A consumer brand that sells science kits wants a toy for children of eight and over. It will be made under contract and sold boxed. The product is a hand-crank dynamo robot: the child holds a small crank generator, and its current drives a two-wheeled robot dressed as a burger box. The robot chews as it rolls. Cranking the other way reverses it, and it stops when the child stops.

There must be no battery to buy or charge. The child builds the toy at a kitchen table and should be able to watch the power pass from hand to generator. Joints too tight for a child may come ready made. Any lubricant must be something found in a kitchen. The brand also wants something springy standing above the robot's head. The finished robot lives on a bookshelf and runs on smooth indoor floors.

| Need | Target or limit |
|---|---|
| Yearly volume | 50,000 |
| Tools for the child | one small cross-head screwdriver, no soldering |
| Robot, built | at most 170 mm wide and 160 mm high |
| Whole toy | at most 200 g |
| Handle | at most 45 mm across anywhere |
| Lead from generator to robot | at least 0.8 m |
| Average speed at one crank turn a second | at least 0.2 m/s |
| Change in mouth opening at each chew | at least 15 mm |
| Jerk on the crank with the robot held | 0.35 N m, no damage |
| Robot pushed along by hand | 0.08 N m at the driven axle, no damage |
| Supply at two crank turns a second, robot rolling | at most 4 V and 0.75 W |
| Safety | EN 71-1 and EN IEC 62115 |

The designer's answer:

The robot gets only what a child's arm can make, so I start with power. Two small brushed motors of the 140 size, 21 mm across, can serve as dynamo and drive. The dynamo is wound to order for 4.8 V at 9,000 rpm, which gives about 0.51 mV per rpm. A 6 V winding with 8 ohm gives 0.64, and at two turns a second it would put 4.1 V on the rolling robot as the lid falls. Fewer turns of thicker wire also bring the resistance down to 8 × 0.8², or 5.1 ohm. The drive motor is wound for 3 V at 7,000 rpm with 3.2 ohm, which gives 3.9 mN m per ampere.

**From one turn a second to 2 volts**

At 60 rpm straight from the crank the dynamo makes 0.03 V. With a 16:1 step-up it makes 0.49 V. Through 8.7 ohm, the lead's 0.4 included, that is 0.056 A, barely more than the drive motor's idle current of 0.045 A. At 64:1 the rotor turns at 3,840 rpm and makes 2 V, so I need 64.

Two meshes of 8:1 with a nine-tooth pinion of module 0.7 need 72-tooth wheels 50 mm across, and the pair covers about 80 by 51 mm. Three meshes of 4:1 need 36 teeth and wheels of 26 mm, which cover about 42 by 40 mm. All three gears can then be one moulding. With equal centres of 15.65 mm they stand in a triangle, and the last mesh comes back to the crank's own axis, so crank, dynamo and handle are in line. Gear 1's pinion has no mesh to drive, so it plugs into the crank spindle as a spline.

The worst load is the jerk. 0.35 N m at gear 1's radius of 12.5 mm is 28 N on one tooth. I give the teeth 25 degree flanks, round roots and a face of 2.2 mm. I estimate 43 MPa at the root, and acetal yields at 65. There is no slip clutch. The gears run on 2 by 16 mm steel pins.

The crank radius is 51 mm, so that jerk is 6.9 N at the knob. Normal running asks about 0.07 N m, or 1.4 N. The spindle is acetal in a bore about 10 mm long in the ABS crank plate, with 0.25 mm of clearance. Two plates of 71 by 48 mm, 20 mm over both, hold the train. Through open sides a finger could reach the gears, so a clear band 1.2 mm thick closes the gap all round, and the child still sees them turn. The band laps half of each plate's edge, and four ribs inside it stand between the plates. It costs one more mould and about 5 g.

**One axle that rolls and chews**

I estimate that skid and mouth ask 4 mN m of the axle, and 5.8 as the lid rises. Held fast at one turn a second, the drive motor gives about 0.7 mN m, so direct drive fails by a factor of six to eight. A single spur mesh of 22:1 on a nine-tooth pinion of module 0.6 needs a wheel 119 mm across, over a road wheel of 52 mm. Two spur meshes waste less power, but they need another shaft and a motor lying across. Motor, terminal block and shaft are 37 mm long, and the body is 31 mm wide inside.

A single-start worm does it in one mesh with the motor lying fore and aft, 9.05 mm above the axle. Oiled, I expect 54 per cent, so the motor must give 5.8 / (22 × 0.54), about 0.5 mN m, or 0.54 with the friction of its end thrust, against 0.7. That is tight. With 8 ohm in the dynamo the motor would give only (1.97 / 11.6 - 0.045) × 3.9, or 0.49, too little for the lid. The worm's friction also helps to stop the robot when cranking stops. The worm is nylon and its wheel acetal, in a well that holds the oil and keeps grit out.

Pushing the robot by hand puts 0.08 N m on the worm wheel, or 12 N at its pitch radius of 6.6 mm. To protect the teeth from anything rougher, the road wheels grip the plain 3 mm axle by four crush ribs each, which should slip at about 0.1 N m a wheel.

Behind the axle a round-tipped skid takes the third point of support. A castor would roll more easily, but it would swing round at each reversal. The skid is part of the body base.

For the mouth I use the same axle. An eccentric with 4 mm of throw lifts 8 mm. A rod straight from it to the lid would act about 80 mm from the lid's hinge and turn it 5.7 degrees. At the lid's front edge, 110 mm out, that is 11 mm, short of the 15 asked. A throw of 5.5 mm would reach it, but the rod would still need its own guide. So the cam lifts a hinged flap through 17 degrees and the flap carries a card stick. The stick's tip rises and also slides back under the sloping lid, which gives the lid 10 degrees and the mouth 19 mm.

**The box is the body**

The box has about 44,000 mm² of wall. In 1.5 mm ABS that is 69 g; in 0.5 mm card it is about 15 g. The whole toy comes to about 165 g with card and about 219 g with ABS, which breaks the limit. Thinner ABS could pass, but even at 1 mm the lid would weigh three times as much, and the motor has little torque to spare. So tray and lid are one die-cut blank with corner tabs, held to the chassis by two foam pads.

The lid must fall by its own weight, 5.8 N mm about the hinge. A full crease could hold it up, so I cut the hinge through except for three lands 4 mm wide. At an estimated 0.45 N mm a degree they resist with 2.3 N mm at 5 degrees, and the lid follows the stick.

The lid's side walls reach 59 mm from the middle and the wheels' inner faces stand at 66.5 mm, so they clear by about 7.5 mm. A coil of 0.8 mm steel wire rises from the chassis through a slot in the lid. It is the springy piece the brand wants, but as drawn it is mild steel, which stays bent after a hard knock, so it must change to spring wire.

**Making and building it**

At 50,000 a year the plastic pieces are injection moulded: ABS for the structure and wheels, acetal or nylon for gears, worm, cam and crank spindle, and polypropylene for the terminal caps and the clear band, since cooking oil doesn't craze it. It can craze ABS under strain, so the plates and body halves need an oil soak with their screws in, and another plastic if they crack. Most ribs, bosses and bores have 0.6 degrees of draft and most drafted outer walls 1 degree. The undersides of the handle's lugs and the flap's barbs are formed by steel that reaches through windows, so those moulds need no slides. The worm needs one for its bore. The axle is cut from wire and knurled only under worm wheel and cam, which go on from opposite ends. Motors, pins, eyelets, eyes and 16 screws are bought.

The circuit is one loop of 28 AWG lead. Instead of solder, each joint between leads is a brass eyelet into which a cap wedges two bared ends. A clamp grips the tether at the generator. At the robot the two body halves nip it, and it takes a turn round a screw boss before it reaches the caps.

The factory solders the motors' leads to their tags, bares all the leads' free ends, clinches the eyelets and presses on pinion, worm, worm wheel, cam and road wheels. It also sets the crank spindle and gear 1 in the crank plate and presses the gear cover over them. The child then:

- screws the knob to the arm and the arm to its spindle in the crank plate;
- closes the handle round the dynamo, sets the other two gears and the band round them, oils all three gears (gear 1 through the holes in its cover), joins the plates, caps the generator's leads and clamps the tether;
- lays motor and axle in the body top, oils worm, axle slots and cam, lays in the tether and screws on the base;
- clips in the flap, fits the wire coil, the robot's caps, stick, pads and box, and sticks on the eyes.

Everything screwed opens again for service.

**Against the brief**

- Volume: not shown. Moulding, die cutting and wire forming suit it, but cavities, cycle times and assembly hours are still to be worked out. Not costed.
- Tools: met. The leads come bared and already soldered to the motors' tags, and every screw has a cross recess. A wheel takes an estimated 50 to 75 N to push on and the gear cover 45 N, which is hard for a child, so the factory presses them on. The hardest push left is a terminal cap, at about 35 N.
- Robot size: met, 154 mm over the hub caps and about 142 mm to the top of the wire.
- Mass: met, about 165 g by estimate.
- Handle: met, 35 mm at the grip and 40.6 mm over the screw ears.
- Lead: met, about 1 m.
- Speed: missed by estimate. At the average load the motor turns at about 1,760 rpm and the robot does 1,760 / 22 × π × 52 mm a minute, or 0.22 m/s, but it drops to about half as the lid rises. If the load swings evenly about its average, the speed over time is √(0.22² - 0.11²), or 0.19 m/s. The lid's load must be evened out or the skid's drag cut, and the speed then measured.
- Mouth: met, 19 mm. It moves between gaps of about 13 and 32 mm and never shuts. I accept that for a simple cam.
- Crank jerk: to be tested. I estimate 43 MPa in gear 1's teeth against a yield of 65.
- Push by hand: to be tested. The worm wheel's teeth bear only about 18 MPa, but the same 12 N pushes endways on the motor's shaft, for which I have no thrust rating. Before release I need one from the motor's maker, or a stop in the body that takes the thrust.
- Supply: met by estimate. The most the dynamo can give is 3.9² / (4 × 5.1), or 0.75 W. The rolling robot takes less: as the lid rises, 0.54 / 3.9 + 0.045, or 0.18 A, at 3 V, which is 0.55 W. At the average load the voltage is 3.9 V less 0.14 A × 5.1 ohm, or 3.2 V, and it rises as the lid falls. If the axle's load drops as far below 4 mN m as it rises above, to 2.2, the current is about 0.1 A and the voltage 3.4 V. With the leads off it reads 3.9 V.
- Safety standards: to be tested. The band must still keep fingers from the gears after the toy has been dropped.

Two more weak spots follow from my choices. Left dry, the worm drops to about 37 per cent, and the child must crank at about 1.1 turns a second to lift the lid. The skid drags, and that takes part of the little power there is.

design.py (build123d, millimetres) builds the pieces and their assembly, and ends with product, the parts list, where each made piece names the folder of its shop programs. Its other words: bodies: what moves as one, the first standing still; joins: how the copies of a body hold; joints: a tree, each at 0 in the pose drawn; flexible: thin and springy; rattles: tumbles in a closed room; couples: gears, screws, belts and cables; followers: pushed along until they touch; rolls: how it runs on the floor; cables: drawn only; order: each copy with the way it comes from, and how far; show: about six seconds of the product at work; stands: false if it is held, hung or bolted down; set: formed after fitting; along: threaded on before the wire is fixed; flexes: a piece that bends as the hinge; limbs: a latch, tab or flap that bends as part of its piece; yearly: how many are made in a year; spec: the ratings, loads, sizes and flows of such a product; drives: what moves each axis. Part 1 of 2:

FILE: design.py
"""Hand-crank a crank generator, held in the hand, feeds a two-wheeled robot in a burger box."""

from collections import namedtuple
from math import acos, asin, atan, cos, degrees, pi, radians, sin, tan

from build123d import *


# ---- Mouldings and bought parts
WALL = 1.5
DRAFT, FINE_DRAFT, SHUT_DRAFT = 1, 0.6, 3  # outer walls; ribs, bosses and bores; steel that shuts on steel
LEAD_IN, ROOT_R = 0.3, 0.4
SCREW_D, SCREW_L, SCREW_PITCH, HEAD_D, HEAD_H = 2.3, 8, 1, 4.4, 1.9  # thread-forming, cross recess
BIG_HEAD_D = 7.2
PILOT_D, CLEAR_D, COUNTERBORE_D = 1.8, 2.6, 5
BOSS_D = 5.4
LEAD_D, CORE_D, NIPPED = 1.1, 0.3, 0.8  # 28 AWG: over its PVC, bared, and as a clamp or cap squeezes it
EYELET_D, EYELET_BORE, EYELET_RIM, EYELET_GRIP, CLINCH_D, CLINCH_T = 4, 3.4, 0.6, 4.5, 4.7, 0.4
POST_D, POST_H = 6.8, 7
CAP_D, CAP_H, CAP_DOME, CAP_STEM_L, CAP_CORE_D = 7.2, 5.9, 0.7, 5, 1.5
CAP_PRESS, CORE_GAP = 0.06, 0.2  # the stem's interference, and the room beside its flats for a core: 35 N seat it
LEAD_Z, LEAD_END = POST_H + EYELET_RIM + NIPPED / 2, 2.7  # where a lead's PVC ends under a cap
KNURL_PRESS = 0.02  # interference on a plain shaft; its knurl adds 0.15 more

# Toy motor of the 140 size
MOTOR_D, MOTOR_L, CAN_L, CAN_WALL = 21, 25, 23, 0.6
MOTOR_BOSS_D, MOTOR_BOSS_H = 6.15, 1.6
MOTOR_ROOM = 0.5  # behind each motor, whose length strays by 0.3; a crush rib takes up what is left
SHAFT_D, SHAFT_L = 2, 9.5
BLOCK_W, BLOCK_H = 8, 2.5  # terminal block on the brush base; it keys the motor
TAG_X, TAG_Y, TAG_L = 2.5, -7.5, 2.5
ROTOR_D, ROTOR_L, ROTOR_Z, COMMUTATOR_D, BRUSH_Z = 13.4, 9, -10, 3.6, -21

# ---- Generator: z along the crank axis from the motor plate's outer face, y up, x away from the viewer
PLATE_W, PLATE_L, PLATE_T, PLATE_R = 48, 71, 2, 5
PLATE_TOP = 18
CASING = 20  # over both plates
INNER_Z = CASING - PLATE_T
BAND_T, BAND_PLAY, BAND_Z = 1.2, 0.1, PLATE_T / 2  # clear wall round the gears, which laps half of each plate's edge
BAND_RIB_W, BAND_RIBS = 2.4, [(s * (PLATE_W / 2 - 0.4), y) for s in (-1, 1) for y in (4, -36)]
TERMINAL_X, TERMINAL_Y = 14, -33
CORNER_X, TOP_Y, BOTTOM_Y = PLATE_W / 2 - PLATE_R, PLATE_TOP - PLATE_R, PLATE_TOP - PLATE_L + PLATE_R
PILLARS = [(x, y) for x in (-CORNER_X, CORNER_X) for y in (TOP_Y, BOTTOM_Y)] + [(0, TERMINAL_Y)]
PILLAR_Z, SOCKET_D, SOCKET_Z = 14, 8.8, 12
GENERATOR_POSTS = [(-TERMINAL_X, TERMINAL_Y), (TERMINAL_X, TERMINAL_Y)]
CLAMP_X, CLAMP_W, CLAMP_D, CLAMP_H, CLAMP_SEAT, CLAMP_BOSS_Z = 9, 5, 7.4, 3.8, 1.8, 8.5
CLAMP_SCREWS = [(-CLAMP_X, BOTTOM_Y), (CLAMP_X, BOTTOM_Y)]
SEAT_D, SEAT_H, SEAT_BORE = 23.4, 6, 21.25
LUG_W, LUG_IN, LUG_OUT, LUG_Z, LUG_T = 7, 11.5, 12.6, -2.3, 2  # four, each behind a curved window; they hold the handle on
LIP_X, LIP_D = LUG_Z + 0.25, SEAT_D + 0.15  # the handle's lip, under the lugs
KEY_W, KEY_R, KEY_H = 2, 16, 4.8  # stops the handle turning
GUARD_D, GUARD_FROM = 18, 3.5

MODULE, WHEEL_TEETH, PINION_TEETH, SHIFT, BACKLASH = 0.7, 36, 9, 0.3, 0.14
PRESSURE_ANGLE, PINION_ADDENDUM, ROOT_ROUND = 25, 0.9, 0.3  # stout teeth with fully round roots; the last two in modules
STEP_UP = WHEEL_TEETH / PINION_TEETH  # three meshes: 64 to 1, so 3,840 rpm at a turn a second
CENTRES = MODULE * (WHEEL_TEETH + PINION_TEETH) / 2 - 0.1  # the load parts the gears again by their play on the spindles
GEAR_2_WAY, GEAR_3_WAY = 240, 300
GEAR_2 = (CENTRES * cos(radians(GEAR_2_WAY)), CENTRES * sin(radians(GEAR_2_WAY)))
GEAR_3 = (CENTRES * cos(radians(GEAR_3_WAY)), CENTRES * sin(radians(GEAR_3_WAY)))
# With all the load on one tooth and the play taken up (contact ratio 1.15), gear 1's teeth bear 23 MPa with the robot held at two turns
# a second (0.19 N m), and 43 in a jerk (0.35 N m); the longer teeth of gear 2's pinion bear about as much. Acetal yields at 65.
GEAR_T, GEAR_L, END_PLAY = 2.2, 6.8, 0.2
GEAR_1_Z, GEAR_2_Z, GEAR_3_Z = 14, 9.5, 5.8
PINION_Z, PINION_L = 3.8, 5
PIN_D, PIN_L, PIN_HOLE, GEAR_BORE = 2, 16, 2.15, 2.1
PIN_1_Z, PIN_2_Z, PIN_3_Z = 11.4, 4, 2
PIN_1_STOP = PIN_1_Z + PIN_L + END_PLAY  # the floor of the crank spindle's hollow
COVER_Z, COVER_T, COVER_HOLE_D = 12.1, 1.2, 8.8
COVER_HALF = [(7, 18), (18, 6.5), (18, -12), (11, -19.5)]
COVER_POSTS = [(0, 15.7), (-15.7, 0), (15.7, 0), (0, -16.8)]  # one stands further out, so it fits one way only
COVER_POST_D, COVER_PEG_D, COVER_PEG_L, COVER_PRESS = 4.2, 2.2, 3, 0.03  # the maker seats it with 45 N

BEARING_D, BEARING_Z, COLLAR_D, COLLAR_Z = 13.8, 32, 16.2, 22.4
JOURNAL_D, FLANGE_D, FLANGE_Z, RUN = 8.2, 11, 21.8, 0.25
HEX_AF, HEX_Z = 6, 41
CRANK_R, ARM_W, ARM_Z, ARM_T = 51, 13, 32.2, 1.8
ARM_FACE = ARM_Z + ARM_T
HUB_AF, HUB_Z, ARM_RIB_X, ARM_RIB_H, ARM_RIB_T, ARM_RIB_R = 10.2, 45.6, 3.6, 3.8, 2, 1.2
KNOB_PIN_D, KNOB_PIN_Z, KNOB_NECK_D, KNOB_SCREW_Z = 7.4, 42.4, 5, 44.6
KNOB_AF, KNOB_L = 11.2, 22

GRIP_D, NECK_D, HANDLE_L, HANDLE_WALL, TAPER_FROM, TAPER_TO = 35, 28, 65, 1.3, -32, -11
EAR_AT, EAR_Y, EAR_D, EAR_H, HANDLE_SEAT = -9, 16.5, 7.6, 6.2, 2.5
EARS = [(EAR_AT, -EAR_Y), (EAR_AT, EAR_Y)]
GRIP_SCREW, GRIP_POST_H = (-50, 0), 8  # the back half's post reaches into the front half, so this screw's head lies near the surface
GRIP_SEAT = GRIP_POST_H + HANDLE_SEAT
GRIP_CORE_D, GRIP_CORE_END = 3.4, -1.5  # the post is cored out from the far side, up to its pilot
DOWELS, DOWEL_D = [(-59.5, -10.5), (-59.5, 10.5)], 2
WINDOW_FROM, WINDOW_TO, WINDOW_WIDE, WINDOW_NARROW, WINDOW_R = -25, -9.5, 16.4, 9.6, 2.6
RIB_T, HANDLE_RIBS, CRUSH_Y = 1.2, (-MOTOR_L - MOTOR_ROOM - WALL / 2, -40), 7

# ---- Robot: from the middle of the axle, x to the right, y to the rear, z up
WHEEL_D, WHEEL_W, WHEEL_X, WHEEL_RIM, WHEEL_WEB, WHEEL_EDGE_R = 52, 5, 71.5, 2.4, 2, 0.6
DISH_D, DISH_DEPTH, WHEEL_CAP_D, WHEEL_CAP_H, WHEEL_BOSS_D, WHEEL_BOSS_L = 26, 1.8, 15, 5.5, 6.4, 17
AXLE_D, AXLE_L, AXLE_SLOT_D, AXLE_GRIP = 3, 150, 3.2, 6  # the worm wheel grips its knurl over this length, and is relieved beyond
AXLE_BORE = AXLE_D - KNURL_PRESS
# A wheel grips the axle's plain end by four crush ribs. It pushes on with 50 to 75 N, and slips at about 0.1 N m: thirty times what it drives
# with, and before the worm wheel's teeth come to harm (40 MPa with both wheels slipping)
WHEEL_BORE, WHEEL_RIB_W, WHEEL_RIB_L, WHEEL_PRESS = 3.15, 0.3, 4, 0.08
WORM_MODULE, WORM_WHEEL_TEETH, WORM_PITCH_D, WORM_PRESSURE_ANGLE = 0.6, 22, 4.6, 20  # a lead of 7.4 degrees
WORM_L, WORM_Y, WORM_WHEEL_W, WORM_RIM_D = 11, 7.5, 4, 8.8
WELL_D, WELL_W = WORM_MODULE * (WORM_WHEEL_TEETH + 2) + 1.2, WORM_WHEEL_W + 1.4  # keeps the oil in and the floor's grit out
WORM_LEAD = pi * WORM_MODULE
MOTOR_Y, MOTOR_Z = 9.5, (WORM_MODULE * WORM_WHEEL_TEETH + WORM_PITCH_D) / 2 + 0.15  # the robot's weight takes up 0.1 of it
AXLE_HUB_D, AXLE_HUB_X = 5.8, 15.2  # hubs of worm wheel and cam set the axle's end play
CAM_D, CAM_THROW, CAM_X, CAM_W, CAM_ANGLE = 15, 4, 13.1, 2.4, 104

BODY_W, BODY_FRONT, BODY_REAR, BODY_R, DECK_Z, BASE_H = 34, -13.5, 65, 3, 13.6, 5
NOSE_Z, NOSE_ANGLE, CHIN_Z, CHIN_ANGLE = 3, 51, -0.9, 45
WING_X, WING_Y, WING_L, WING_Z = 31, 36, 44, 6.5
PAD_X, PAD_W, PAD_L, PAD_T, PAD_R = 24.5, 10, 40, 1, 1
BODY_SCREWS, BODY_SEAT_Z, SPIGOT_Z, SPIGOT_D = [(-6.5, -7.5), (6.5, -7.5), (0, 50)], -2.1, -0.8, 4.6
BODY_POSTS, LEAD_HOLE, LEAD_HOLE_D = [(-10, 51), (10, 51)], (0, 43), 6
TETHER_NOTCH_X, TURN_R = 8, 3.3  # strain relief: the halves nip the tether, which then takes a turn round the rear screw's boss
CAM_SLOT_W, CAM_SLOT_Y, CAM_SLOT_L = 3.6, 3.5, 30
SKID_Y, SKID_D, SKID_TIP_R = 58.8, 9.4, 3.5

HINGE_Y, HINGE_Z, HINGE_D, FLAP_TILT = 39, 25.8, 3, 10  # so far back that the stick can't lock on the lid
CRADLE_X, CRADLE_T = 15.8, 1.7
HOOK_X, HOOK_W, HOOK_H, BARB = 10.3, 7, 2.6, 1.3  # a barb reaches almost to the pin's crown: 25 N clip the flap in, and each holds 8 N
FLAP_W, FLAP_T, FLAP_R, FLAP_ARC, FLAP_FLAT = 36, 1.6, 42, 48, 28
HUMP_WINDOW_W, HUMP_WINDOW_L, HUMP_WINDOW_Y = 14, 13, -27
SHOE_Y, SHOE_L, SHOE_T, SHOE_ANGLE = -32, 18, 2.1, 22  # its slope gives the flap 17 degrees from the cam's 8 mm
STICK_Y, STICK_FOOT, SOCKET_TOP = -42, -10.5, -5.5
STICK_W, STICK_T, STICK_L, STICK_R = 8, 1.5, 75.7, 3.5

WIRE_D, WIRE_BOSS, WIRE_BOSS_H, WIRE_EYE_R, WIRE_BEND_R = 0.8, (1.4, 58), 5.5, 1.7, 2
COIL_R, COIL_PITCH, COIL_TURNS, COIL_LEAN, STEM_L, LOOP_R = 5.4, 14, 2.25, 6, 53.2, 2

# ---- Burger box. Flare: a wall's lean outward. Depths run from the floor or the lid's top along the wall.
CARD_T, CREASE_R, CREASE_K = 0.5, 0.5, 0.38
BOX_W, BOX_FRONT, LID_OPEN = 92, -21.5, 16.8
Shell = namedtuple("Shell", "front_flare side_flare rear_flare rear_depth front_lock rear_lock")
TRAY = Shell(14, 12, 16, 36.5, (8, 18, 26), (11, 23, 27))  # a lock: its slit's two ends, and the end of its flap
LID = Shell(8, 14, 16, 33.5, (11, 25, 36), (12, 25, 29))
TRAY_FRONT_DEPTH, TRAY_SIDE_DEPTH = 22, 30.5
SHOULDER_DEPTH, TONGUE_DEPTH, TONGUE_ROOT, TONGUE_TIP = 37, 56.5, 48, 39.5
SKIRT_FRONT_DEPTH, SKIRT_REAR_DEPTH, SKIRT_KNEE = 53.5, 50, 37
LOCK_FLAP_W, LOCK_SLIT_W, LOCK_TAB_W, LOCK_LAND = 5.2, 2, 7, 3.5
FLOOR_CUT_W, FLOOR_CUT_FROM, LID_SLOT_W, LID_SLOT_L = 37, 6, 15, 21.5
# The mouth's hinge is cut through but for three lands, which are scored twice. That leaves it 0.45 N mm a degree, so the lid's
# weight (5.8 N mm) keeps it on the stick through the stroke of 5 degrees each way
LANDS, LAND_W, LAND_R = (-46, 0, 46), 4, 11
EYE_D, EYE_H, EYE_X, EYE_DEPTH, EYE_BACK_T, PUPIL_D = 22, 4, 28, 26.5, 0.6, 14


# ---- Features that many pieces share

def peg(d, z0, z1, at=((0, 0),), draft=FINE_DRAFT, mode=Mode.ADD):
    """Round bosses or holes, d across at z0, that narrow toward z1."""
    high = abs(z1 - z0)
    stand = dict(rotation=(0 if z1 > z0 else 180, 0, 0), align=(Align.CENTER, Align.CENTER, Align.MIN), mode=mode)
    with Locations(*[(x, y, z0) for x, y in at]):
        if draft:
            Cone(d / 2, d / 2 - high * tan(radians(draft)), high, **stand)
        else:
            Cylinder(d / 2, high, **stand)


def hole(d, z0, z1, at=((0, 0),), draft=0):
    peg(d, z0, z1, at, draft, Mode.SUBTRACT)


def lead_in(d, z, way, at=((0, 0),)):
    """The chamfer at the mouth of a hole that runs from z up (way 1) or down (-1)."""
    hole(d + 2 * LEAD_IN, z, z + way * LEAD_IN, at, 45)


def pilot(z0, z1, at=((0, 0),)):
    """Holes in which the screws form their threads."""
    hole(PILOT_D, z0, z1, at, FINE_DRAFT)
    lead_in(PILOT_D, z0, 1 if z1 > z0 else -1, at)


def drafted(width, length, z0, z1, at=(0, 0), draft=FINE_DRAFT, radius=0):
    """A block, width by length at z0, that narrows toward z1."""
    rims = []
    for z, less in ((z0, 0), (z1, abs(z1 - z0) * tan(radians(draft)))):
        rim = Face.make_rect(width - 2 * less, length - 2 * less, Plane((*at, z)))
        rims.append((rim.fillet_2d(radius - less, rim.vertices()) if radius else rim).outer_wire())
    return Solid.make_loft(rims, ruled=True)


def blend_roots(part, z):
    """Rounds the feet of all that stands on the large flat face at height z."""
    face = part.faces().filter_by(Plane.XY).filter_by_position(Axis.Z, z - 0.01, z + 0.01).sort_by(SortBy.AREA)[-1]
    fillet([edge for foot in face.inner_wires() for edge in foot.edges()], ROOT_R)


def along_x(d, length, y=0.0, z=0.0):
    return Solid.make_cylinder(d / 2, length, Plane((-length / 2, y, z), z_dir=(1, 0, 0)))


def polar(radius, angle):
    return radius * cos(angle), radius * sin(angle)


def mirrored(half):
    return half + [(-x, y) for x, y in reversed(half)]


def crush_rib(at, way, tip, rim, root):
    """A three-sided rib on a wall that faces way. It rises from next to nothing at its tip, as a lead-in, and meets a motor's end at rim."""
    sections = [(tip, 0.15), (rim, MOTOR_ROOM + 0.1), (root, MOTOR_ROOM + 0.1 + (root - rim) * tan(radians(DRAFT)))]
    rims = [Wire.make_polygon([(proud, 0, z), (-0.3, proud + 0.3, z), (-0.3, -proud - 0.3, z)]) for z, proud in sections]
    return Plane((*at, 0), x_dir=way, z_dir=(0, 0, 1)) * Solid.make_loft(rims, ruled=True)


def teeth(module, count, shift=0.0, addendum=1.0, angle=PRESSURE_ANGLE, grow=0.0):
    """An involute gear's outline with a tooth on +x and round roots; grow widens it to a socket for that gear."""
    pitch, alpha = module * count / 2, radians(angle)
    base, tip, root = pitch * cos(alpha), pitch + module * (addendum + shift), pitch - module * (1.25 - shift)
    start = max(base, root + ROOT_ROUND * module)

    def half(r):
        lean = acos(min(base / r, 1))
        thick = module * (pi / 2 + 2 * shift * tan(alpha)) - BACKLASH / 2
        return thick / (2 * pitch) + tan(alpha) - alpha - tan(lean) + lean + grow / r

    flank = [(start, half(start)), ((start + tip) / 2, half((start + tip) / 2)), (tip + grow, half(tip))]
    with BuildSketch() as outline:
        with BuildLine():
            for k in range(count):
                mid, step, foot = 2 * pi * k / count, 2 * pi / count, half(start)
                ThreePointArc(*[polar(r, mid - a) for r, a in flank])
                Line(*[polar(flank[2][0], mid + s * flank[2][1]) for s in (-1, 1)])
                ThreePointArc(*[polar(r, mid + a) for r, a in reversed(flank)])
                ThreePointArc(*[polar(r, mid + a) for r, a in ((start, foot), (root + grow, step / 2), (start, step - foot))])
        make_face()
    return outline.sketch


def pinion_teeth(grow=0.0):
    return teeth(MODULE, PINION_TEETH, SHIFT, PINION_ADDENDUM, grow=grow)


def meshed(wheel_angle, way):
    """The angle of a pinion that lies toward way from a wheel at wheel_angle."""
    return way + 180 + 180 / PINION_TEETH - (wheel_angle - way) * STEP_UP


def terminal_posts(z0, way, through, at):
    """Hollow posts, each with a step under which its eyelet is clinched."""
    tip = z0 + way * POST_H
    peg(POST_D, z0, tip, at)
    hole(CLINCH_D + 0.2, through, tip - way * EYELET_GRIP, at, FINE_DRAFT)
    hole(EYELET_D + 0.2, tip, z0, at, FINE_DRAFT)
    lead_in(EYELET_D + 0.2, tip, -way, at)


# ---- Generator

def casing_plate(z):
    with BuildSketch(Plane.XY.offset(z)) as outline:
        with Locations((0, PLATE_TOP - PLATE_L / 2)):
            RectangleRounded(PLATE_W, PLATE_L, PLATE_R)
    extrude(outline.sketch, PLATE_T)


def lug_cross(width, z0, z1, draft):
    add(drafted(2 * NECK_D, width, z0, z1, draft=draft) + drafted(width, 2 * NECK_D, z0, z1, draft=draft), mode=Mode.INTERSECT)


def lug_windows():
    """The steel that reaches through the motor plate to form the lugs' undersides."""
    with BuildPart(mode=Mode.PRIVATE) as steel:
        peg(2 * LUG_OUT + 0.6, LUG_Z, PLATE_T, draft=-SHUT_DRAFT)
        hole(2 * LUG_IN, LUG_Z, PLATE_T, draft=SHUT_DRAFT)
        lug_cross(LUG_W + 0.4, LUG_Z, PLATE_T, -SHUT_DRAFT)
    return list(steel.solids())


def make_motor_plate():
    with BuildPart() as plate:
        peg(GUARD_D, PLATE_T, COVER_Z)  # arch over the pinion, which backs the gear cover
        hole(GUARD_D - 2 * WALL + 0.2, COVER_Z, PLATE_T, draft=FINE_DRAFT)
        add(drafted(2 * GUARD_D, GUARD_D, PLATE_T, COVER_Z, (0, GUARD_FROM + GUARD_D / 2)), mode=Mode.INTERSECT)
        casing_plate(0)
        peg(BOSS_D, PLATE_T, PILLAR_Z, PILLARS)
        pilot(PILLAR_Z, PLATE_T + 1, PILLARS)
        peg(6, PLATE_T, GEAR_2_Z - END_PLAY, [GEAR_2])  # tall tube, relieved for the wheel beside it
        hole(MODULE * (WHEEL_TEETH + 2) + 0.3, GEAR_2_Z - END_PLAY, GEAR_3_Z - 0.5, [GEAR_3], FINE_DRAFT)
        peg(5, PLATE_T, GEAR_3_Z - END_PLAY, [GEAR_3])  # short tube
        for at, top, floor in ((GEAR_2, GEAR_2_Z, PIN_2_Z), (GEAR_3, GEAR_3_Z, PIN_3_Z)):
            hole(PIN_HOLE, top, floor, [at], FINE_DRAFT)
        peg(BOSS_D, PLATE_T, CLAMP_BOSS_Z, CLAMP_SCREWS)
        blend_roots(plate, PLATE_T)
        pilot(0, CLAMP_BOSS_Z, CLAMP_SCREWS)
        terminal_posts(0, -1, PLATE_T, GENERATOR_POSTS)
        peg(SEAT_D, 0, -SEAT_H)  # motor seat, with a key and four lugs for the handle
        add(drafted(KEY_W, KEY_R, 0, -KEY_H, (0, -KEY_R / 2)))
        with BuildPart():
            peg(2 * LUG_OUT, LUG_Z, LUG_Z - LUG_T)
            lug_cross(LUG_W, LUG_Z, LUG_Z - LUG_T, FINE_DRAFT)
        add(lug_windows(), mode=Mode.SUBTRACT)
        hole(SEAT_BORE, -SEAT_H, 0, draft=FINE_DRAFT)
        lead_in(SEAT_BORE, -SEAT_H, 1)
        hole(COVER_HOLE_D, 0, PLATE_T)  # the pinion passes
    return plate.part


def make_crank_plate():
    with BuildPart() as plate:
        casing_plate(INNER_Z)
        peg(COLLAR_D, CASING, COLLAR_Z, draft=DRAFT)
        peg(BEARING_D, COLLAR_Z, BEARING_Z, draft=DRAFT)
        fillet(plate.edges().group_by(Axis.Z)[-1], 0.6)
        blend_roots(plate, CASING)
        peg(15, INNER_Z, GEAR_1_Z + GEAR_T + 0.5)
        hole(FLANGE_D + RUN, GEAR_1_Z + GEAR_T + 0.5, FLANGE_Z + END_PLAY / 2, draft=FINE_DRAFT)
        hole(JOURNAL_D + RUN, FLANGE_Z, BEARING_Z, draft=FINE_DRAFT)
        peg(SOCKET_D, INNER_Z, SOCKET_Z, PILLARS)
        hole(BOSS_D + 0.05, SOCKET_Z, PILLAR_Z, PILLARS, DRAFT)
        lead_in(BOSS_D + 0.05, SOCKET_Z, 1, PILLARS)
        hole(COUNTERBORE_D + 0.2, CASING, PILLAR_Z + WALL, PILLARS, DRAFT)
        hole(CLEAR_D, PILLAR_Z, CASING, PILLARS)
        peg(COVER_PEG_D, INNER_Z, INNER_Z - COVER_PEG_L, COVER_POSTS)
        peg(4.8, CASING, CASING + 1.3, [GEAR_2])  # closes the deeper spindle hole
        for at, d, gear, pin in ((GEAR_2, 5, GEAR_2_Z, PIN_2_Z), (GEAR_3, 4.2, GEAR_3_Z, PIN_3_Z)):
            mouth = gear + GEAR_L + END_PLAY
            peg(d, INNER_Z, mouth, [at])
            hole(PIN_HOLE, mouth, pin + PIN_L + END_PLAY, [at], FINE_DRAFT)
            lead_in(PIN_HOLE, mouth, 1, [at])
        blend_roots(plate, INNER_Z)
    return plate.part


def make_gear_cover():
    with BuildPart() as cover:
        with BuildSketch(Plane.XY.offset(COVER_Z)) as outline:
            Polygon(*reversed(mirrored(COVER_HALF)), align=None)
            fillet(outline.vertices(), 3)
            with Locations(GEAR_2, GEAR_3):
                Circle(COVER_HOLE_D / 2, mode=Mode.SUBTRACT)
        extrude(amount=COVER_T)
        peg(COVER_POST_D, COVER_Z + COVER_T, INNER_Z, COVER_POSTS)
        with BuildSketch(Plane.XY.offset(INNER_Z)):  # six-sided sockets, whose flats give way to the round pegs
            with Locations(*COVER_POSTS):
                RegularPolygon((COVER_PEG_D - COVER_PRESS) / 2, 6, major_radius=False)
        extrude(amount=COVER_Z + COVER_T - INNER_Z, taper=FINE_DRAFT, mode=Mode.SUBTRACT)
        lead_in(COVER_PEG_D, INNER_Z, -1, COVER_POSTS)
        peg(4.2, COVER_Z + COVER_T, GEAR_1_Z - 2 * END_PLAY)
        peg(4.2, COVER_Z, PIN_1_Z - 1)
        hole(PIN_HOLE, GEAR_1_Z, PIN_1_Z, draft=FINE_DRAFT)
    return cover.part


def make_gear_band():
    """Keeps fingers out of the gears. Its rims lap the edges of both plates, and its ribs stand between the plates."""
    middle = (0, PLATE_TOP - PLATE_L / 2)
    with BuildPart() as band:
        for more, mode in ((BAND_PLAY + BAND_T, Mode.ADD), (BAND_PLAY, Mode.SUBTRACT)):
            add(drafted(PLATE_W + 2 * more, PLATE_L + 2 * more, BAND_Z, CASING - BAND_Z, middle, -FINE_DRAFT, PLATE_R + more), mode=mode)
        for at in BAND_RIBS:
            add(drafted(BAND_RIB_W, BAND_T, PLATE_T, INNER_Z - END_PLAY / 2, at))
    return band.part


def make_compound_gear():
    with BuildPart() as gear:
        extrude(teeth(MODULE, WHEEL_TEETH, -SHIFT), GEAR_T)
        extrude(pinion_teeth(), GEAR_L)
        hole(GEAR_BORE, 0, GEAR_L)
    return gear.part


def make_motor_pinion():
    with BuildPart() as pinion:
        extrude(pinion_teeth(), PINION_L)
        hole(SHAFT_D - KNURL_PRESS, 0, PINION_L)
        lead_in(SHAFT_D - KNURL_PRESS, 0, 1)
    return pinion.part


def make_crank_spindle():
    foot = GEAR_1_Z + GEAR_T
    with BuildPart() as spindle:
        peg(FLANGE_D, foot, FLANGE_Z)
        peg(JOURNAL_D, FLANGE_Z, ARM_Z)
        with BuildSketch(Plane.XY.offset(ARM_Z)):
            RegularPolygon(HEX_AF / 2, 6, major_radius=False)
        extrude(amount=HEX_Z - ARM_Z, taper=FINE_DRAFT)
        chamfer(spindle.edges().group_by(Axis.Z)[-1], LEAD_IN)
        spline = [pinion_teeth(play).moved(Pos(0, 0, z)) for play, z in ((0.09, foot), (0.03, GEAR_1_Z + GEAR_L + 0.1))]
        loft(spline, ruled=True, mode=Mode.SUBTRACT)  # gear 1's pinion plugs in here
        hole(3.8, foot, PIN_1_STOP - 3, draft=FINE_DRAFT)
        hole(GEAR_BORE + 0.1, PIN_1_STOP - 3, PIN_1_STOP, draft=FINE_DRAFT)  # bears the end of gear 1's spindle
        lead_in(GEAR_BORE + 0.1, PIN_1_STOP - 3, 1)
        pilot(HEX_Z, PIN_1_STOP)
    return spindle.part


def make_crank_arm():
    tip = [(0, CRANK_R)]
    with BuildPart() as arm:
        with BuildSketch(Plane.YZ):  # gusset
            Polygon((0, ARM_FACE), (24, ARM_FACE), (4, ARM_FACE + 7.8), (0, ARM_FACE + 7.8), align=None)
        extrude(amount=ARM_RIB_T, both=True)
        add(drafted(ARM_RIB_T, 2 * CRANK_R, ARM_FACE, HUB_Z), mode=Mode.INTERSECT)
        with BuildSketch(Plane.XY.offset(ARM_Z)):
            with Locations((0, CRANK_R / 2)):
                SlotCenterToCenter(CRANK_R, ARM_W, rotation=90)
        extrude(amount=ARM_T)
        with BuildSketch(Plane.XY.offset(ARM_FACE)):
            RegularPolygon(HUB_AF / 2, 8, major_radius=False, rotation=22.5)
        extrude(amount=HUB_Z - ARM_FACE, taper=DRAFT)
        chamfer(arm.edges().group_by(Axis.Z)[-1], 0.6)
        rib_l = CRANK_R - ARM_W / 2
        for s in (-1, 1):
            rib = drafted(ARM_RIB_T, rib_l, ARM_FACE, ARM_FACE + ARM_RIB_H, (s * ARM_RIB_X, rib_l / 2 + 0.5))
            add(rib.fillet(ARM_RIB_R, rib.faces().sort_by(Axis.Z)[-1].edges().group_by(Axis.Y)[-1]))
        rib = drafted(ARM_RIB_T, CRANK_R - 6.8, ARM_Z, ARM_Z - 3.2, (0, CRANK_R / 2 + 4.4))
        add(rib.fillet(ARM_RIB_R, rib.faces().sort_by(Axis.Z)[0].edges().group_by(Axis.Y)[0]))
        peg(KNOB_PIN_D, ARM_FACE, KNOB_PIN_Z, tip)
        peg(KNOB_NECK_D, KNOB_PIN_Z, KNOB_SCREW_Z, tip)
        pilot(KNOB_SCREW_Z, ARM_FACE, tip)
        with BuildSketch(Plane.XY.offset(ARM_Z)):
            RegularPolygon(HEX_AF / 2 + 0.05, 6, major_radius=False)
        extrude(amount=HEX_Z - ARM_Z, taper=FINE_DRAFT, mode=Mode.SUBTRACT)
        hole(COUNTERBORE_D + 0.2, HUB_Z, HEX_Z + WALL, draft=DRAFT)
        hole(CLEAR_D, HEX_Z, HUB_Z)
    return arm.part


KNOB_Z = ARM_FACE + END_PLAY
KNOB_WEB = (KNOB_PIN_Z + END_PLAY - KNOB_Z, KNOB_SCREW_Z - END_PLAY - KNOB_Z)


def make_knob():
    with BuildPart() as knob:
        with BuildSketch():
            RegularPolygon(KNOB_AF / 2, 8, major_radius=False, rotation=22.5)
        extrude(amount=KNOB_L, taper=FINE_DRAFT)
        chamfer(knob.edges().group_by(Axis.Z)[-1], LEAD_IN)
        hole(KNOB_PIN_D + RUN, 0, KNOB_WEB[0], draft=FINE_DRAFT)
        lead_in(KNOB_PIN_D + RUN, 0, 1)
        hole(BIG_HEAD_D + 0.7, KNOB_L, KNOB_WEB[1], draft=FINE_DRAFT)
        hole(KNOB_NECK_D + RUN, 0, KNOB_L)
    return knob.part


def handle_form(less):
    """Half the handle about x, less a wall all round; the room stops short of the lip that goes under the lugs."""
    grip, neck, end = GRIP_D / 2 - less, NECK_D / 2 - less, less - HANDLE_L
    with BuildSketch() as section:
        Polygon((1, 0), (1, neck), (TAPER_TO, neck), (TAPER_FROM, grip), (end + 0.6, grip), (end, 0), align=None)
        corners = section.vertices().filter_by(lambda v: v.Y > neck - 0.01 and v.X < EAR_AT).sort_by(Axis.X)
        fillet(corners[0], 2.4 - less)
        fillet(corners[1], 30 - less)
    mouth = Plane((LIP_X if less else 0, 0, 0), z_dir=(1, 0, tan(radians(FINE_DRAFT))))
    return revolve(section.sketch, Axis.X, 180, mode=Mode.PRIVATE).solid().split(mouth, Keep.BOTTOM)


def handle_window():
    with BuildSketch(Plane.XY.offset(GRIP_D / 2)) as outline:
        half = [(WINDOW_FROM, WINDOW_WIDE / 2), (WINDOW_TO, WINDOW_NARROW / 2)]
        Polygon(*[(x, -y) for x, y in half], *reversed(half), align=None)
        fillet(outline.vertices(), WINDOW_R)
    return extrude(outline.sketch, -9, taper=SHUT_DRAFT, mode=Mode.PRIVATE)


def handle_shell(down, dowel_boss_d):
    """What both halves share; the key lies toward y = down."""
    with BuildPart() as shell:
        for x in HANDLE_RIBS:
            add(drafted(WALL, 2 * GRIP_D, GRIP_D / 2, 0, (x, 0)))
        peg(dowel_boss_d, GRIP_D / 2, 0, DOWELS)
        add(crush_rib((HANDLE_RIBS[0] + WALL / 2 - 0.1, CRUSH_Y), (1, 0, 0), BLOCK_W / 2 + 0.5, (MOTOR_D ** 2 / 4 - CRUSH_Y ** 2) ** 0.5, GRIP_D / 2))
        add(handle_form(HANDLE_WALL / 2), mode=Mode.INTERSECT)
        add(drafted(HANDLE_L / 2, 27, 0, BLOCK_W / 2 + 0.15, (TAPER_FROM, 0), DRAFT), mode=Mode.SUBTRACT)
        with BuildPart():
            add(handle_form(0))
            peg(EAR_D, 0, EAR_H, EARS, DRAFT)
            add([handle_form(HANDLE_WALL), along_x(LIP_D, 2 * KEY_H)], mode=Mode.SUBTRACT)
            add(Solid.make_cone(LIP_D / 2 + 0.6, LIP_D / 2 - 0.2, 0.8, Plane.YZ.offset(LIP_X - 0.25)), mode=Mode.SUBTRACT)  # leads the lip in under the lugs
            add(drafted(2 * KEY_H + 0.3, KEY_R, 0, KEY_W / 2 + 0.05, (0, down * KEY_R), DRAFT), mode=Mode.SUBTRACT)
        add(handle_window(), mode=Mode.SUBTRACT)
    return shell.part


def grip_boss(d, end):
    with BuildPart() as boss:
        peg(d, GRIP_D / 2, 0, [GRIP_SCREW])
        add(handle_form(HANDLE_WALL / 2), mode=Mode.INTERSECT)
        peg(d - GRIP_D * tan(radians(FINE_DRAFT)), 0, -GRIP_POST_H, [GRIP_SCREW])
        split(bisect_by=Plane.XY.offset(end))
    return boss.part


def make_handle_front():
    with BuildPart() as half:
        add([handle_shell(-1, 3), grip_boss(8.2, GRIP_POST_H)])
        peg(DOWEL_D, 0, -2.5, DOWELS, 2)
        hole(COUNTERBORE_D + 0.5, GRIP_D / 2, GRIP_SEAT, [GRIP_SCREW], FINE_DRAFT)
        hole(COUNTERBORE_D, NECK_D / 2, HANDLE_SEAT, EARS, FINE_DRAFT)
        hole(CLEAR_D, 0, GRIP_SEAT, [GRIP_SCREW])
        hole(CLEAR_D, 0, HANDLE_SEAT, EARS)
    return half.part


def make_handle_back():
    with BuildPart() as half:
        add([handle_shell(1, 4.5), grip_boss(BOSS_D, -GRIP_POST_H)])
        hole(DOWEL_D + 0.15, 0, 8, DOWELS, FINE_DRAFT)
        pilot(0, EAR_H, EARS)
        pilot(-GRIP_POST_H, GRIP_CORE_END, [GRIP_SCREW])
        hole(GRIP_CORE_D, GRIP_D / 2, GRIP_CORE_END, [GRIP_SCREW], FINE_DRAFT)
    return half.part


def make_cable_clamp():
    ends = [(-CLAMP_X, 0), (CLAMP_X, 0)]
    with BuildPart() as clamp:
        add(drafted(2 * CLAMP_X, CLAMP_W, 0, 2.8, draft=DRAFT))
        peg(CLAMP_D, 0, CLAMP_H, ends, DRAFT)
        hole(COUNTERBORE_D, CLAMP_H, CLAMP_SEAT, ends, DRAFT)
        hole(CLEAR_D, 0, CLAMP_SEAT, ends)
        add(drafted(3 * LEAD_D, CLAMP_D, 0, NIPPED, draft=10), mode=Mode.SUBTRACT)  # nips both leads
    return clamp.part


def make_terminal_cap():
    with BuildPart() as cap:
        with BuildSketch(Plane.XZ) as section:
            with BuildLine():
                shoulder = (CAP_D / 2 - CAP_H * tan(radians(DRAFT)), CAP_H - CAP_DOME)
                Polyline((0, CAP_H), (0, 0), (CAP_D / 2, 0), shoulder)
                TangentArc((0, CAP_H), shoulder, tangent=(1, 0))
            make_face()
            fillet(section.vertices().sort_by(Axis.Y)[-2], 1.2)
        revolve(axis=Axis.Z)
        add(drafted(LEAD_D + 0.3, CAP_D + 2, 0, NIPPED, draft=SHUT_DRAFT), mode=Mode.SUBTRACT)  # nips a lead on each side
        with BuildPart() as stem:  # a flat under each groove wedges that lead's core against the eyelet
            peg(EYELET_BORE + CAP_PRESS, NIPPED, -CAP_STEM_L)
            chamfer(stem.edges().group_by(Axis.Z)[0], LEAD_IN)
            add(drafted(CAP_D, EYELET_BORE - 2 * CORE_GAP + CAP_PRESS, NIPPED, -CAP_STEM_L), mode=Mode.INTERSECT)
        hole(CAP_CORE_D, -CAP_STEM_L, CAP_H - WALL, draft=FINE_DRAFT)
    return cap.part


# ---- Chassis and running gear

def body_form(less, z0, z1, front_z, front_angle):
    """A body half from the joint face z0 to z1, less a wall all round, with its front bevelled."""
    way = 1 if z1 > z0 else -1
    block = drafted(BODY_W - 2 * less, BODY_REAR - BODY_FRONT - 2 * less, z0, z1 - way * less, (0, (BODY_FRONT + BODY_REAR) / 2), DRAFT, BODY_R - less)
    bevel = Plane((0, BODY_FRONT, front_z), z_dir=(0, -sin(radians(front_angle)), way * cos(radians(front_angle))))
    rounded = block.fillet(WALL + ROOT_R - less, block.faces().sort_by(Axis.Z)[-1 if way > 0 else 0].edges())
    return rounded.split(bevel.offset(-less), Keep.BOTTOM)


def along_motor(d, length, y):
    return Solid.make_cylinder(d / 2, length, Plane((0, y, MOTOR_Z), z_dir=(0, 1, 0)))


BARB_Z = HINGE_Z + HINGE_D / 2 + 0.05


def hook_windows():
    """The steel that reaches through the deck to form the barbs."""
    return [drafted(HOOK_W + 0.2, 2.4, BARB_Z, DECK_Z - WALL, (s * HOOK_X, HINGE_Y + HINGE_D / 2 - 1.05), -SHUT_DRAFT) for s in (-1, 1)]


def cam_slot():
    return drafted(CAM_SLOT_W, CAM_SLOT_L, DECK_Z, 0.5, (CAM_X, CAM_SLOT_Y), -FINE_DRAFT)


def tether_notch():
    return drafted(2.4 * LEAD_D, 3 * WALL, 0, NIPPED, (TETHER_NOTCH_X, BODY_REAR - WALL / 2), 10)


def make_body_top():
    ceiling, bed_d, bed_l = DECK_Z - WALL, MOTOR_D + 0.2, MOTOR_L + MOTOR_ROOM + 0.1
    bed_y, bed_end = MOTOR_Y - 0.05 + bed_l / 2, MOTOR_Y - 0.05 + bed_l
    wing_w = WING_X - BODY_W / 2 - WALL
    with BuildPart() as top:
        add(along_motor(bed_d + 2 * WALL, BODY_REAR, 0))  # hump over the motor
        add(drafted(BODY_W, bed_l + 2 * WALL + 0.2, ceiling, 2 * DECK_Z, (0, bed_y), DRAFT), mode=Mode.INTERSECT)
        add(body_form(0, 0, DECK_Z, NOSE_Z, NOSE_ANGLE))
        add(drafted(2 * WING_X, WING_L, 0, WING_Z, (0, WING_Y), DRAFT, BODY_R))  # wings that carry the box
        add(body_form(WALL, 0, DECK_Z, NOSE_Z, NOSE_ANGLE), mode=Mode.SUBTRACT)
        for s in (-1, 1):
            add(drafted(wing_w, WING_L - 2 * WALL, 0, WING_Z - WALL, (s * (BODY_W + wing_w) / 2, WING_Y), DRAFT, BODY_R - WALL), mode=Mode.SUBTRACT)
            add(drafted(MOTOR_D - 1, WALL, ceiling, 0, (0, bed_y + s * (bed_l + WALL) / 2)))  # ribs at the motor's ends
        add(along_motor(bed_d, BODY_REAR, 0) & drafted(BODY_W, bed_l, ceiling, 2 * DECK_Z, (0, bed_y), FINE_DRAFT), mode=Mode.SUBTRACT)
        add(along_motor(MOTOR_BOSS_D + 0.15, 4, MOTOR_Y - 3), mode=Mode.SUBTRACT)  # slot for the motor's boss
        add(drafted(MOTOR_BOSS_D + 0.15, 4, MOTOR_Z, 0, (0, MOTOR_Y - 1), -DRAFT), mode=Mode.SUBTRACT)
        add(drafted(BLOCK_W + 0.3, 4, 0, ceiling, (0, bed_end + 1)), mode=Mode.SUBTRACT)
        for y, length in ((WORM_Y - WORM_L - 0.3, WORM_L + 0.5), (bed_end - 1, BLOCK_H + 1.5)):  # over the worm and the motor's rear boss
            add(along_motor(MOTOR_BOSS_D + 0.5, length, y) & drafted(BODY_W, length, ceiling, DECK_Z, (0, y + length / 2), 0), mode=Mode.SUBTRACT)
        add(crush_rib((0, bed_end - 0.05), (0, -1, 0), DECK_Z, MOTOR_Z + MOTOR_D / 2, MOTOR_Z + bed_d / 2 + WALL / 2))
        add(tether_notch(), mode=Mode.SUBTRACT)
        add(along_x(AXLE_SLOT_D, BODY_W + 2), mode=Mode.SUBTRACT)
        with BuildPart():
            peg(SPIGOT_D, SPIGOT_Z, DECK_Z, BODY_SCREWS, -FINE_DRAFT)
            add(body_form(WALL / 2, SPIGOT_Z, DECK_Z, NOSE_Z, NOSE_ANGLE), mode=Mode.INTERSECT)
        pilot(SPIGOT_Z, BODY_SEAT_Z + SCREW_L + 0.8, BODY_SCREWS[:2])
        pilot(SPIGOT_Z, ceiling - 1.5, BODY_SCREWS[2:])
        add(cam_slot(), mode=Mode.SUBTRACT)
        hole(LEAD_HOLE_D, ceiling, DECK_Z, [LEAD_HOLE])
        terminal_posts(DECK_Z, 1, ceiling, BODY_POSTS)
        peg(BOSS_D, DECK_Z, DECK_Z + WIRE_BOSS_H, [WIRE_BOSS])
        pilot(DECK_Z + WIRE_BOSS_H, ceiling, [WIRE_BOSS])
        with BuildPart():  # the flap's pins lie in two cradles, under two sprung barbs
            for s in (-1, 1):
                add(drafted(CRADLE_T, HINGE_D + 4, ceiling + 0.1, BARB_Z + HOOK_H - 1, (s * CRADLE_X, HINGE_Y)))
            add(along_x(HINGE_D + 0.3, BODY_W + 2, HINGE_Y, HINGE_Z), mode=Mode.SUBTRACT)
            add(drafted(BODY_W + 2, HINGE_D + 0.3, HINGE_Z, BARB_Z + HOOK_H, (0, HINGE_Y), -SHUT_DRAFT), mode=Mode.SUBTRACT)
        with BuildPart():
            tip = HINGE_Y + HINGE_D / 2 - BARB
            with BuildSketch(Plane.YZ):
                Polygon((tip, DECK_Z), (tip + 4.1, DECK_Z), (tip + 2.7, BARB_Z + HOOK_H), (tip + 1.5, BARB_Z + HOOK_H), (tip, BARB_Z + 0.5), align=None)
            extrude(amount=BODY_W / 2, both=True)
            add(Compound([drafted(HOOK_W, 10, DECK_Z, BARB_Z + 3, (s * HOOK_X, tip)) for s in (-1, 1)]), mode=Mode.INTERSECT)
        add(hook_windows(), mode=Mode.SUBTRACT)
    return top.part


def worm_wheel_well(wall, top):
    return along_x(WELL_D + 2 * wall, BODY_W) & drafted(WELL_W + 2 * wall, 2 * WELL_D, top, -WELL_D, draft=DRAFT)


def make_body_base():
    floor, tip_z = WALL - BASE_H, SKID_TIP_R - WHEEL_D / 2
    with BuildPart() as base:
        for y in (MOTOR_Y + 4, MOTOR_Y + CAN_L - 3):  # saddles under the motor
            add(drafted(14, RIB_T, floor, 0, (0, y)))
        add(along_motor(MOTOR_D + 0.1, MOTOR_L, MOTOR_Y), mode=Mode.SUBTRACT)
        peg(CLAMP_D, 0, -BASE_H, BODY_SCREWS, -FINE_DRAFT)
        add(body_form(0, 0, -BASE_H, CHIN_Z, CHIN_ANGLE), mode=Mode.INTERSECT)
        add(body_form(0, 0, -BASE_H, CHIN_Z, CHIN_ANGLE) - body_form(WALL, 0, -BASE_H, CHIN_Z, CHIN_ANGLE))
        for less, z0, mode in ((0, -BASE_H, Mode.ADD), (RIB_T, floor, Mode.SUBTRACT)):  # hollow tail skid
            with BuildSketch(Plane.XZ.offset(-SKID_Y)):
                with BuildLine():
                    tip = CenterArc((0, tip_z), SKID_TIP_R - less, -90, 87)
                    Polyline(tip @ 1, (SKID_D / 2 - less, z0), (0, z0), tip @ 0)
                make_face()
            revolve(axis=Axis((0, SKID_Y, 0), (0, 0, 1)), mode=mode)
        add(along_x(AXLE_SLOT_D, BODY_W + 2), mode=Mode.SUBTRACT)
        add(worm_wheel_well(RIB_T, floor))
        add(worm_wheel_well(0, 0), mode=Mode.SUBTRACT)
        add(drafted(CAM_SLOT_W + 0.2, CAM_D + 2 * CAM_THROW + 1, 0, -BASE_H, (CAM_X, 0)), mode=Mode.SUBTRACT)  # the cam turns through the floor
        hole(SPIGOT_D + 0.25, 0, SPIGOT_Z, BODY_SCREWS, SHUT_DRAFT)
        hole(COUNTERBORE_D, -BASE_H, BODY_SEAT_Z, BODY_SCREWS, DRAFT)
        hole(CLEAR_D, 0, -BASE_H, BODY_SCREWS)
    return base.part


def make_wheel():
    """The outer face lies on z = 0, the axle comes from -z."""
    rim, dish, cap, boss, bore = WHEEL_D / 2, DISH_D / 2, WHEEL_CAP_D / 2, WHEEL_BOSS_D / 2, WHEEL_BORE / 2
    end = AXLE_L / 2 - WHEEL_X
    lean = tan(radians(DRAFT))
    with BuildPart() as wheel:
        with BuildSketch(Plane.XZ) as section:
            Polygon(
                (0, WHEEL_CAP_H), (0, end), (bore, end), (bore + 0.18, -WHEEL_BOSS_L),
                (boss - WHEEL_BOSS_L * lean, -WHEEL_BOSS_L), (boss + 0.1, WHEEL_CAP_H - WHEEL_WEB), (cap - WHEEL_WEB - 0.1, WHEEL_CAP_H - WHEEL_WEB),
                (cap - WHEEL_WEB + 0.1, -DISH_DEPTH - WHEEL_WEB), (dish - 0.7, -DISH_DEPTH - WHEEL_WEB), (dish + 1.1, -WHEEL_WEB),
                (rim - WHEEL_RIM - 0.2, -WHEEL_WEB), (rim - WHEEL_RIM, -WHEEL_W), (rim, -WHEEL_W), (rim - WHEEL_W * lean, 0),
                (dish, 0), (dish - DISH_DEPTH, -DISH_DEPTH), (cap, -DISH_DEPTH), (cap - 0.2, WHEEL_CAP_H), align=None)
            fillet(section.vertices().filter_by(lambda v: v.X > boss), WHEEL_EDGE_R)
        revolve(axis=Axis.Z)
        crest, guide = (AXLE_D - WHEEL_PRESS) / 2, AXLE_D / 2 + 0.01
        with BuildPart(mode=Mode.PRIVATE) as rib:  # it grips near the floor, and guides the axle from the mouth on
            with BuildSketch(Plane.XZ):
                Polygon((crest, end), (crest, end - WHEEL_RIB_L), (guide, end - WHEEL_RIB_L - 1), (guide + 0.04, 1.5 - WHEEL_BOSS_L),
                        (bore + 0.25, 0.3 - WHEEL_BOSS_L), (bore + 0.25, end), align=None)
            extrude(amount=WHEEL_RIB_W / 2, both=True)
        with PolarLocations(0, 4, 45):
            add(rib.part)
    return wheel.part


def make_axle():
    """Knurled under the worm wheel and the cam, which come from opposite ends and so cross no other knurl. Knurls are drawn plain"""
    with BuildPart() as axle:
        Cylinder(AXLE_D / 2, AXLE_L)
        chamfer(axle.edges().filter_by(GeomType.CIRCLE), LEAD_IN)
    return axle.part


def make_worm_wheel():
    with BuildPart() as wheel:
        extrude(teeth(WORM_MODULE, WORM_WHEEL_TEETH, angle=WORM_PRESSURE_ANGLE), WORM_WHEEL_W / 2, both=True)
        peg(AXLE_HUB_D, -WORM_WHEEL_W / 2, -AXLE_HUB_X)
        with BuildPart(mode=Mode.SUBTRACT):  # cored out between hub and rim
            peg(WORM_RIM_D, -WORM_WHEEL_W / 2, WORM_WHEEL_W / 2 - WALL, draft=SHUT_DRAFT)
            hole(AXLE_HUB_D, -WORM_WHEEL_W / 2, WORM_WHEEL_W / 2, draft=-FINE_DRAFT)
        fillet(wheel.faces().filter_by(Plane.XY).sort_by(Axis.Z)[-2].edges(), ROOT_R)
        hole(AXLE_BORE, WORM_WHEEL_W / 2, -AXLE_HUB_X)
        hole(AXLE_D + 0.3, -AXLE_HUB_X, WORM_WHEEL_W / 2 - AXLE_GRIP, draft=FINE_DRAFT)
        lead_in(AXLE_BORE, WORM_WHEEL_W / 2, -1)
    return wheel.part


def make_worm():
    """One right-hand start; the thread is thinned to run on a straight-toothed wheel."""
    tip, root, slope = WORM_PITCH_D / 2 + WORM_MODULE, WORM_PITCH_D / 2 - 1.2 * WORM_MODULE, tan(radians(WORM_PRESSURE_ANGLE))
    flank = [(r, WORM_LEAD / 4 + 0.08 + (r - WORM_PITCH_D / 2) * slope) for r in (root, tip + 0.1)]
    with BuildLine() as turn:
        Helix(WORM_LEAD, WORM_LEAD, tip)
    with BuildSketch(Plane.XZ) as gap:
        Polygon(*[(r, -z) for r, z in flank], *reversed(flank), align=None)
    groove = sweep(gap.sketch, turn.line, is_frenet=True)
    with BuildPart() as worm:
        with Locations(Rot(0, 0, 45)):
            peg(2 * tip, 0, WORM_L, draft=0)
        for k in range(-1, int(WORM_L / WORM_LEAD) + 2):
            add(groove.moved(Pos(0, 0, k * WORM_LEAD)), mode=Mode.SUBTRACT)
        hole(SHAFT_D - KNURL_PRESS, 0, WORM_L)
        lead_in(SHAFT_D - KNURL_PRESS, 0, 1)
    return worm.part


def make_cam():
    with BuildPart() as cam:
        peg(CAM_D, -CAM_W / 2, CAM_W / 2, [(CAM_THROW, 0)], 0)
        hole(CAM_D / 2, CAM_W / 2, 0, [(CAM_THROW + 2.5, 0)], SHUT_DRAFT)  # cored out
        peg(AXLE_HUB_D - 0.4, CAM_W / 2, AXLE_HUB_X - CAM_X)
        hole(AXLE_BORE, -CAM_W / 2, CAM_W)
        lead_in(AXLE_BORE, -CAM_W / 2, 1)
    return cam.part


def level(y, z):
    """A point of the flap's side view, given level with the chassis."""
    return Vector(y, z).rotate(Axis.Z, FLAP_TILT)


FLAP_CENTRE = level(-FLAP_FLAT, FLAP_T / 2 - FLAP_R)


def under_flap():
    """All that lies under the middle of the flap's sheet."""
    with BuildSketch(Plane.YZ) as side:
        with BuildLine():
            arc = CenterArc(FLAP_CENTRE, FLAP_R - FLAP_T / 2, 90 + FLAP_TILT, FLAP_ARC - FLAP_TILT)
            Polyline(arc @ 1, (-2 * FLAP_R, (arc @ 1).Y), (-2 * FLAP_R, -2 * FLAP_R), (FLAP_R, -2 * FLAP_R), (FLAP_R, 0), (0, 0), arc @ 0)
        make_face()
    return extrude(side.sketch, FLAP_R, both=True, mode=Mode.PRIVATE)

def make_cam_flap():
    """The hinge axis is x, and the stick stands along z."""
    slope = radians(SHOE_ANGLE)
    shoe_drop = HINGE_Y * sin(slope) + HINGE_Z * cos(slope) - CAM_D / 2 - CAM_THROW * cos(radians(CAM_ANGLE) - slope)
    under, socket_w, socket_l = under_flap(), STICK_T + 2 * WALL, STICK_W + 2 * WALL
    with BuildPart() as flap:
        with BuildSketch(Plane.YZ):
            with BuildLine():
                high, ahead = polar(FLAP_R - FLAP_T / 2, radians(FLAP_ARC))
                outer = CenterArc(FLAP_CENTRE, FLAP_R, 90 + FLAP_TILT, degrees(asin(ahead / FLAP_R)) - FLAP_TILT)
                inner = CenterArc(FLAP_CENTRE, FLAP_R - FLAP_T, 90 + FLAP_TILT, degrees(acos(high / (FLAP_R - FLAP_T))) - FLAP_TILT)
                Polyline(outer @ 0, level(0, FLAP_T / 2), level(0, -FLAP_T / 2), inner @ 0)
                Polyline(outer @ 1, FLAP_CENTRE + (-ahead, high), inner @ 1)
            make_face()
        extrude(amount=FLAP_W / 2, both=True)
        with Locations(*[(s * (CRADLE_X - CRADLE_T / 2 - END_PLAY + FLAP_W / 4), 0) for s in (-1, 1)]):
            Box(FLAP_W / 2, 4 * HINGE_D, 4 * HINGE_D, mode=Mode.SUBTRACT)  # the tail lies between the cradles
        add(drafted(HUMP_WINDOW_W, HUMP_WINDOW_L, 0, STICK_FOOT, (0, HUMP_WINDOW_Y), 0, 2), mode=Mode.SUBTRACT)  # clears the motor's hump
        add(along_x(HINGE_D, BODY_W + 1))
        with BuildPart():  # shoe that rides on the cam, and the foot of the stick's socket
            add(drafted(SHOE_T, SHOE_L, 0, -HINGE_Y, (CAM_X, SHOE_Y)))
            split(bisect_by=Plane.XY.rotated((FLAP_TILT - SHOE_ANGLE, 0, 0)).offset(-shoe_drop))
            add(drafted(socket_w, socket_l, 0, STICK_FOOT - RIB_T, (0, STICK_Y)))
            add(under, mode=Mode.INTERSECT)
        with BuildPart():  # socket, braced on both sides
            with BuildSketch(Plane.XZ.offset(-STICK_Y)):
                Polygon(*mirrored([(8, STICK_FOOT), (socket_w / 2 - 0.3, SOCKET_TOP)]), align=None)
            extrude(amount=2, both=True)
            add(drafted(FLAP_W, 1.4, STICK_FOOT, 0, (0, STICK_Y)), mode=Mode.INTERSECT)
            add(drafted(socket_w, socket_l, STICK_FOOT - 5, SOCKET_TOP, (0, STICK_Y)))
            add(under, mode=Mode.SUBTRACT)
        add(drafted(STICK_T + 0.02, STICK_W + 0.02, SOCKET_TOP, STICK_FOOT, (0, STICK_Y)), mode=Mode.SUBTRACT)  # its taper wedges the card
    return flap.part


def make_stick():
    with BuildPart() as stick:
        with BuildSketch() as outline:
            Rectangle(STICK_W, STICK_L, align=(Align.CENTER, Align.MIN))
            fillet(outline.vertices().group_by(Axis.Y)[-1], STICK_R)
        extrude(amount=STICK_T)
    return stick.part


def make_pad():
    with BuildPart() as pad:
        with BuildSketch():
            RectangleRounded(PAD_W, PAD_L, PAD_R)
        extrude(amount=PAD_T)
    return pad.part


# The support wire from its eye upward. It starts toward -x and first bends toward -y; the coil is left-handed.
WIRE_START = (0, WIRE_EYE_R, 0)
WIRE_STEPS = [
    ("BEND", 135, WIRE_EYE_R), ("BEND", 135, WIRE_EYE_R), ("FEED", 3), ("TURN", 90), ("BEND", 90 - COIL_LEAN, WIRE_BEND_R), ("FEED", STEM_L),
    ("TURN", -90), ("BEND", 90, WIRE_BEND_R), ("TURN", -90), ("BEND", 360 * COIL_TURNS, COIL_R, -COIL_PITCH),
    ("TURN", -65), ("BEND", 55, WIRE_BEND_R), ("FEED", 5), ("TURN", -65), ("BEND", 40, WIRE_BEND_R), ("TURN", 180), ("BEND", 150, LOOP_R), ("BEND", 150, LOOP_R)]


def wire_path():
    at, heading, toward, path = Vector(WIRE_START), Vector(-1, 0, 0), Vector(0, -1, 0), []
    for step, size, *bend in WIRE_STEPS:
        if step == "TURN":
            toward = toward.rotate(Axis((0, 0, 0), heading), size)
            continue
        if step == "FEED":
            path.append(Edge.make_line(at, at + heading * size))
        else:
            radius, pitch = (*bend, 0)[:2]
            centre, axis = at + toward * radius, heading.cross(toward)
            if pitch:
                path.append(Plane(centre, -toward, -axis) * Edge.make_helix(-pitch, -pitch * size / 360, radius, lefthand=True))
            else:
                path.append(Edge.make_circle(radius, Plane(centre, -toward, axis), 0, size))
            heading, toward = (v.rotate(Axis((0, 0, 0), axis), size) for v in (heading, toward))
        at = path[-1] @ 1
    return path


def make_support_wire():
    runs = wire_path()
    coil = max(range(len(runs)), key=lambda k: runs[k].length)
    for k in (coil - 1, coil + 1):  # the bends at both ends of the coil ease into its pitch
        runs[k] = Edge.make_spline([runs[k] @ 0, runs[k] @ 1], [runs[k - 1] % 1, runs[k + 1] % 0])
    with BuildPart() as wire:
        with BuildSketch(Plane(WIRE_START, z_dir=runs[0] % 0)):
            Circle(WIRE_D / 2)
        sweep(path=Wire(runs))
    return wire.part


# ---- Burger box. A panel's outer face is z = 0; it leaves its parent by a crease along its own x.
Panel = namedtuple("Panel", "outline place flat creases angle radius root flat_root")


def setback(angle, radius=CREASE_R):
    return (radius + CARD_T) * tan(radians(angle) / 2)


def folded(angle, radius):
    return Pos(0, 0, radius + CARD_T) * Rot(angle, 0, 0) * Pos(0, 0, -radius - CARD_T)


def unfolded(angle, radius):
    return Pos(0, radians(angle) * (radius + CREASE_K * CARD_T))


def flange(parent, at, heading, angle, creases, outline, radius=CREASE_R):
    root, flat_root = (start * Pos(*at) * Rot(0, 0, heading) for start in (parent.place, parent.flat))
    return Panel(outline, root * folded(angle, radius), flat_root * unfolded(angle, radius), creases, angle, radius, root, flat_root)


class Corner:
    """The edge that a wall turns to the corner with its neighbour, set back to leave room for the lock."""

    def __init__(self, flare, other):
        self.flare, self.rake = flare, atan(tan(radians(other)) * cos(radians(flare)))
        self.angle = degrees(acos(sin(radians(flare)) * sin(radians(other))))
        self.inset = (CARD_T + 0.05) / sin(radians(self.angle)) + setback(self.angle)

    def at(self, depth, less=0.0):
        return BOX_W / 2 + depth * tan(self.rake) - self.inset / cos(self.rake) - less, depth - setback(90 - self.flare)

    def foot(self):
        return self.at(setback(90 - self.flare))

    def lock(self, wall, side, creases, outline):
        """A flap or tab on the wall's right (side 1) or left edge; its x runs along the corner from the box's edge."""
        x, y = self.at(self.inset * sin(self.rake))
        return flange(wall, (side * x, y), -side * (90 + degrees(self.rake)), self.angle, [sorted((-side * a, -side * b)) for a, b in creases], [(-side * u, v) for u, v in outline])
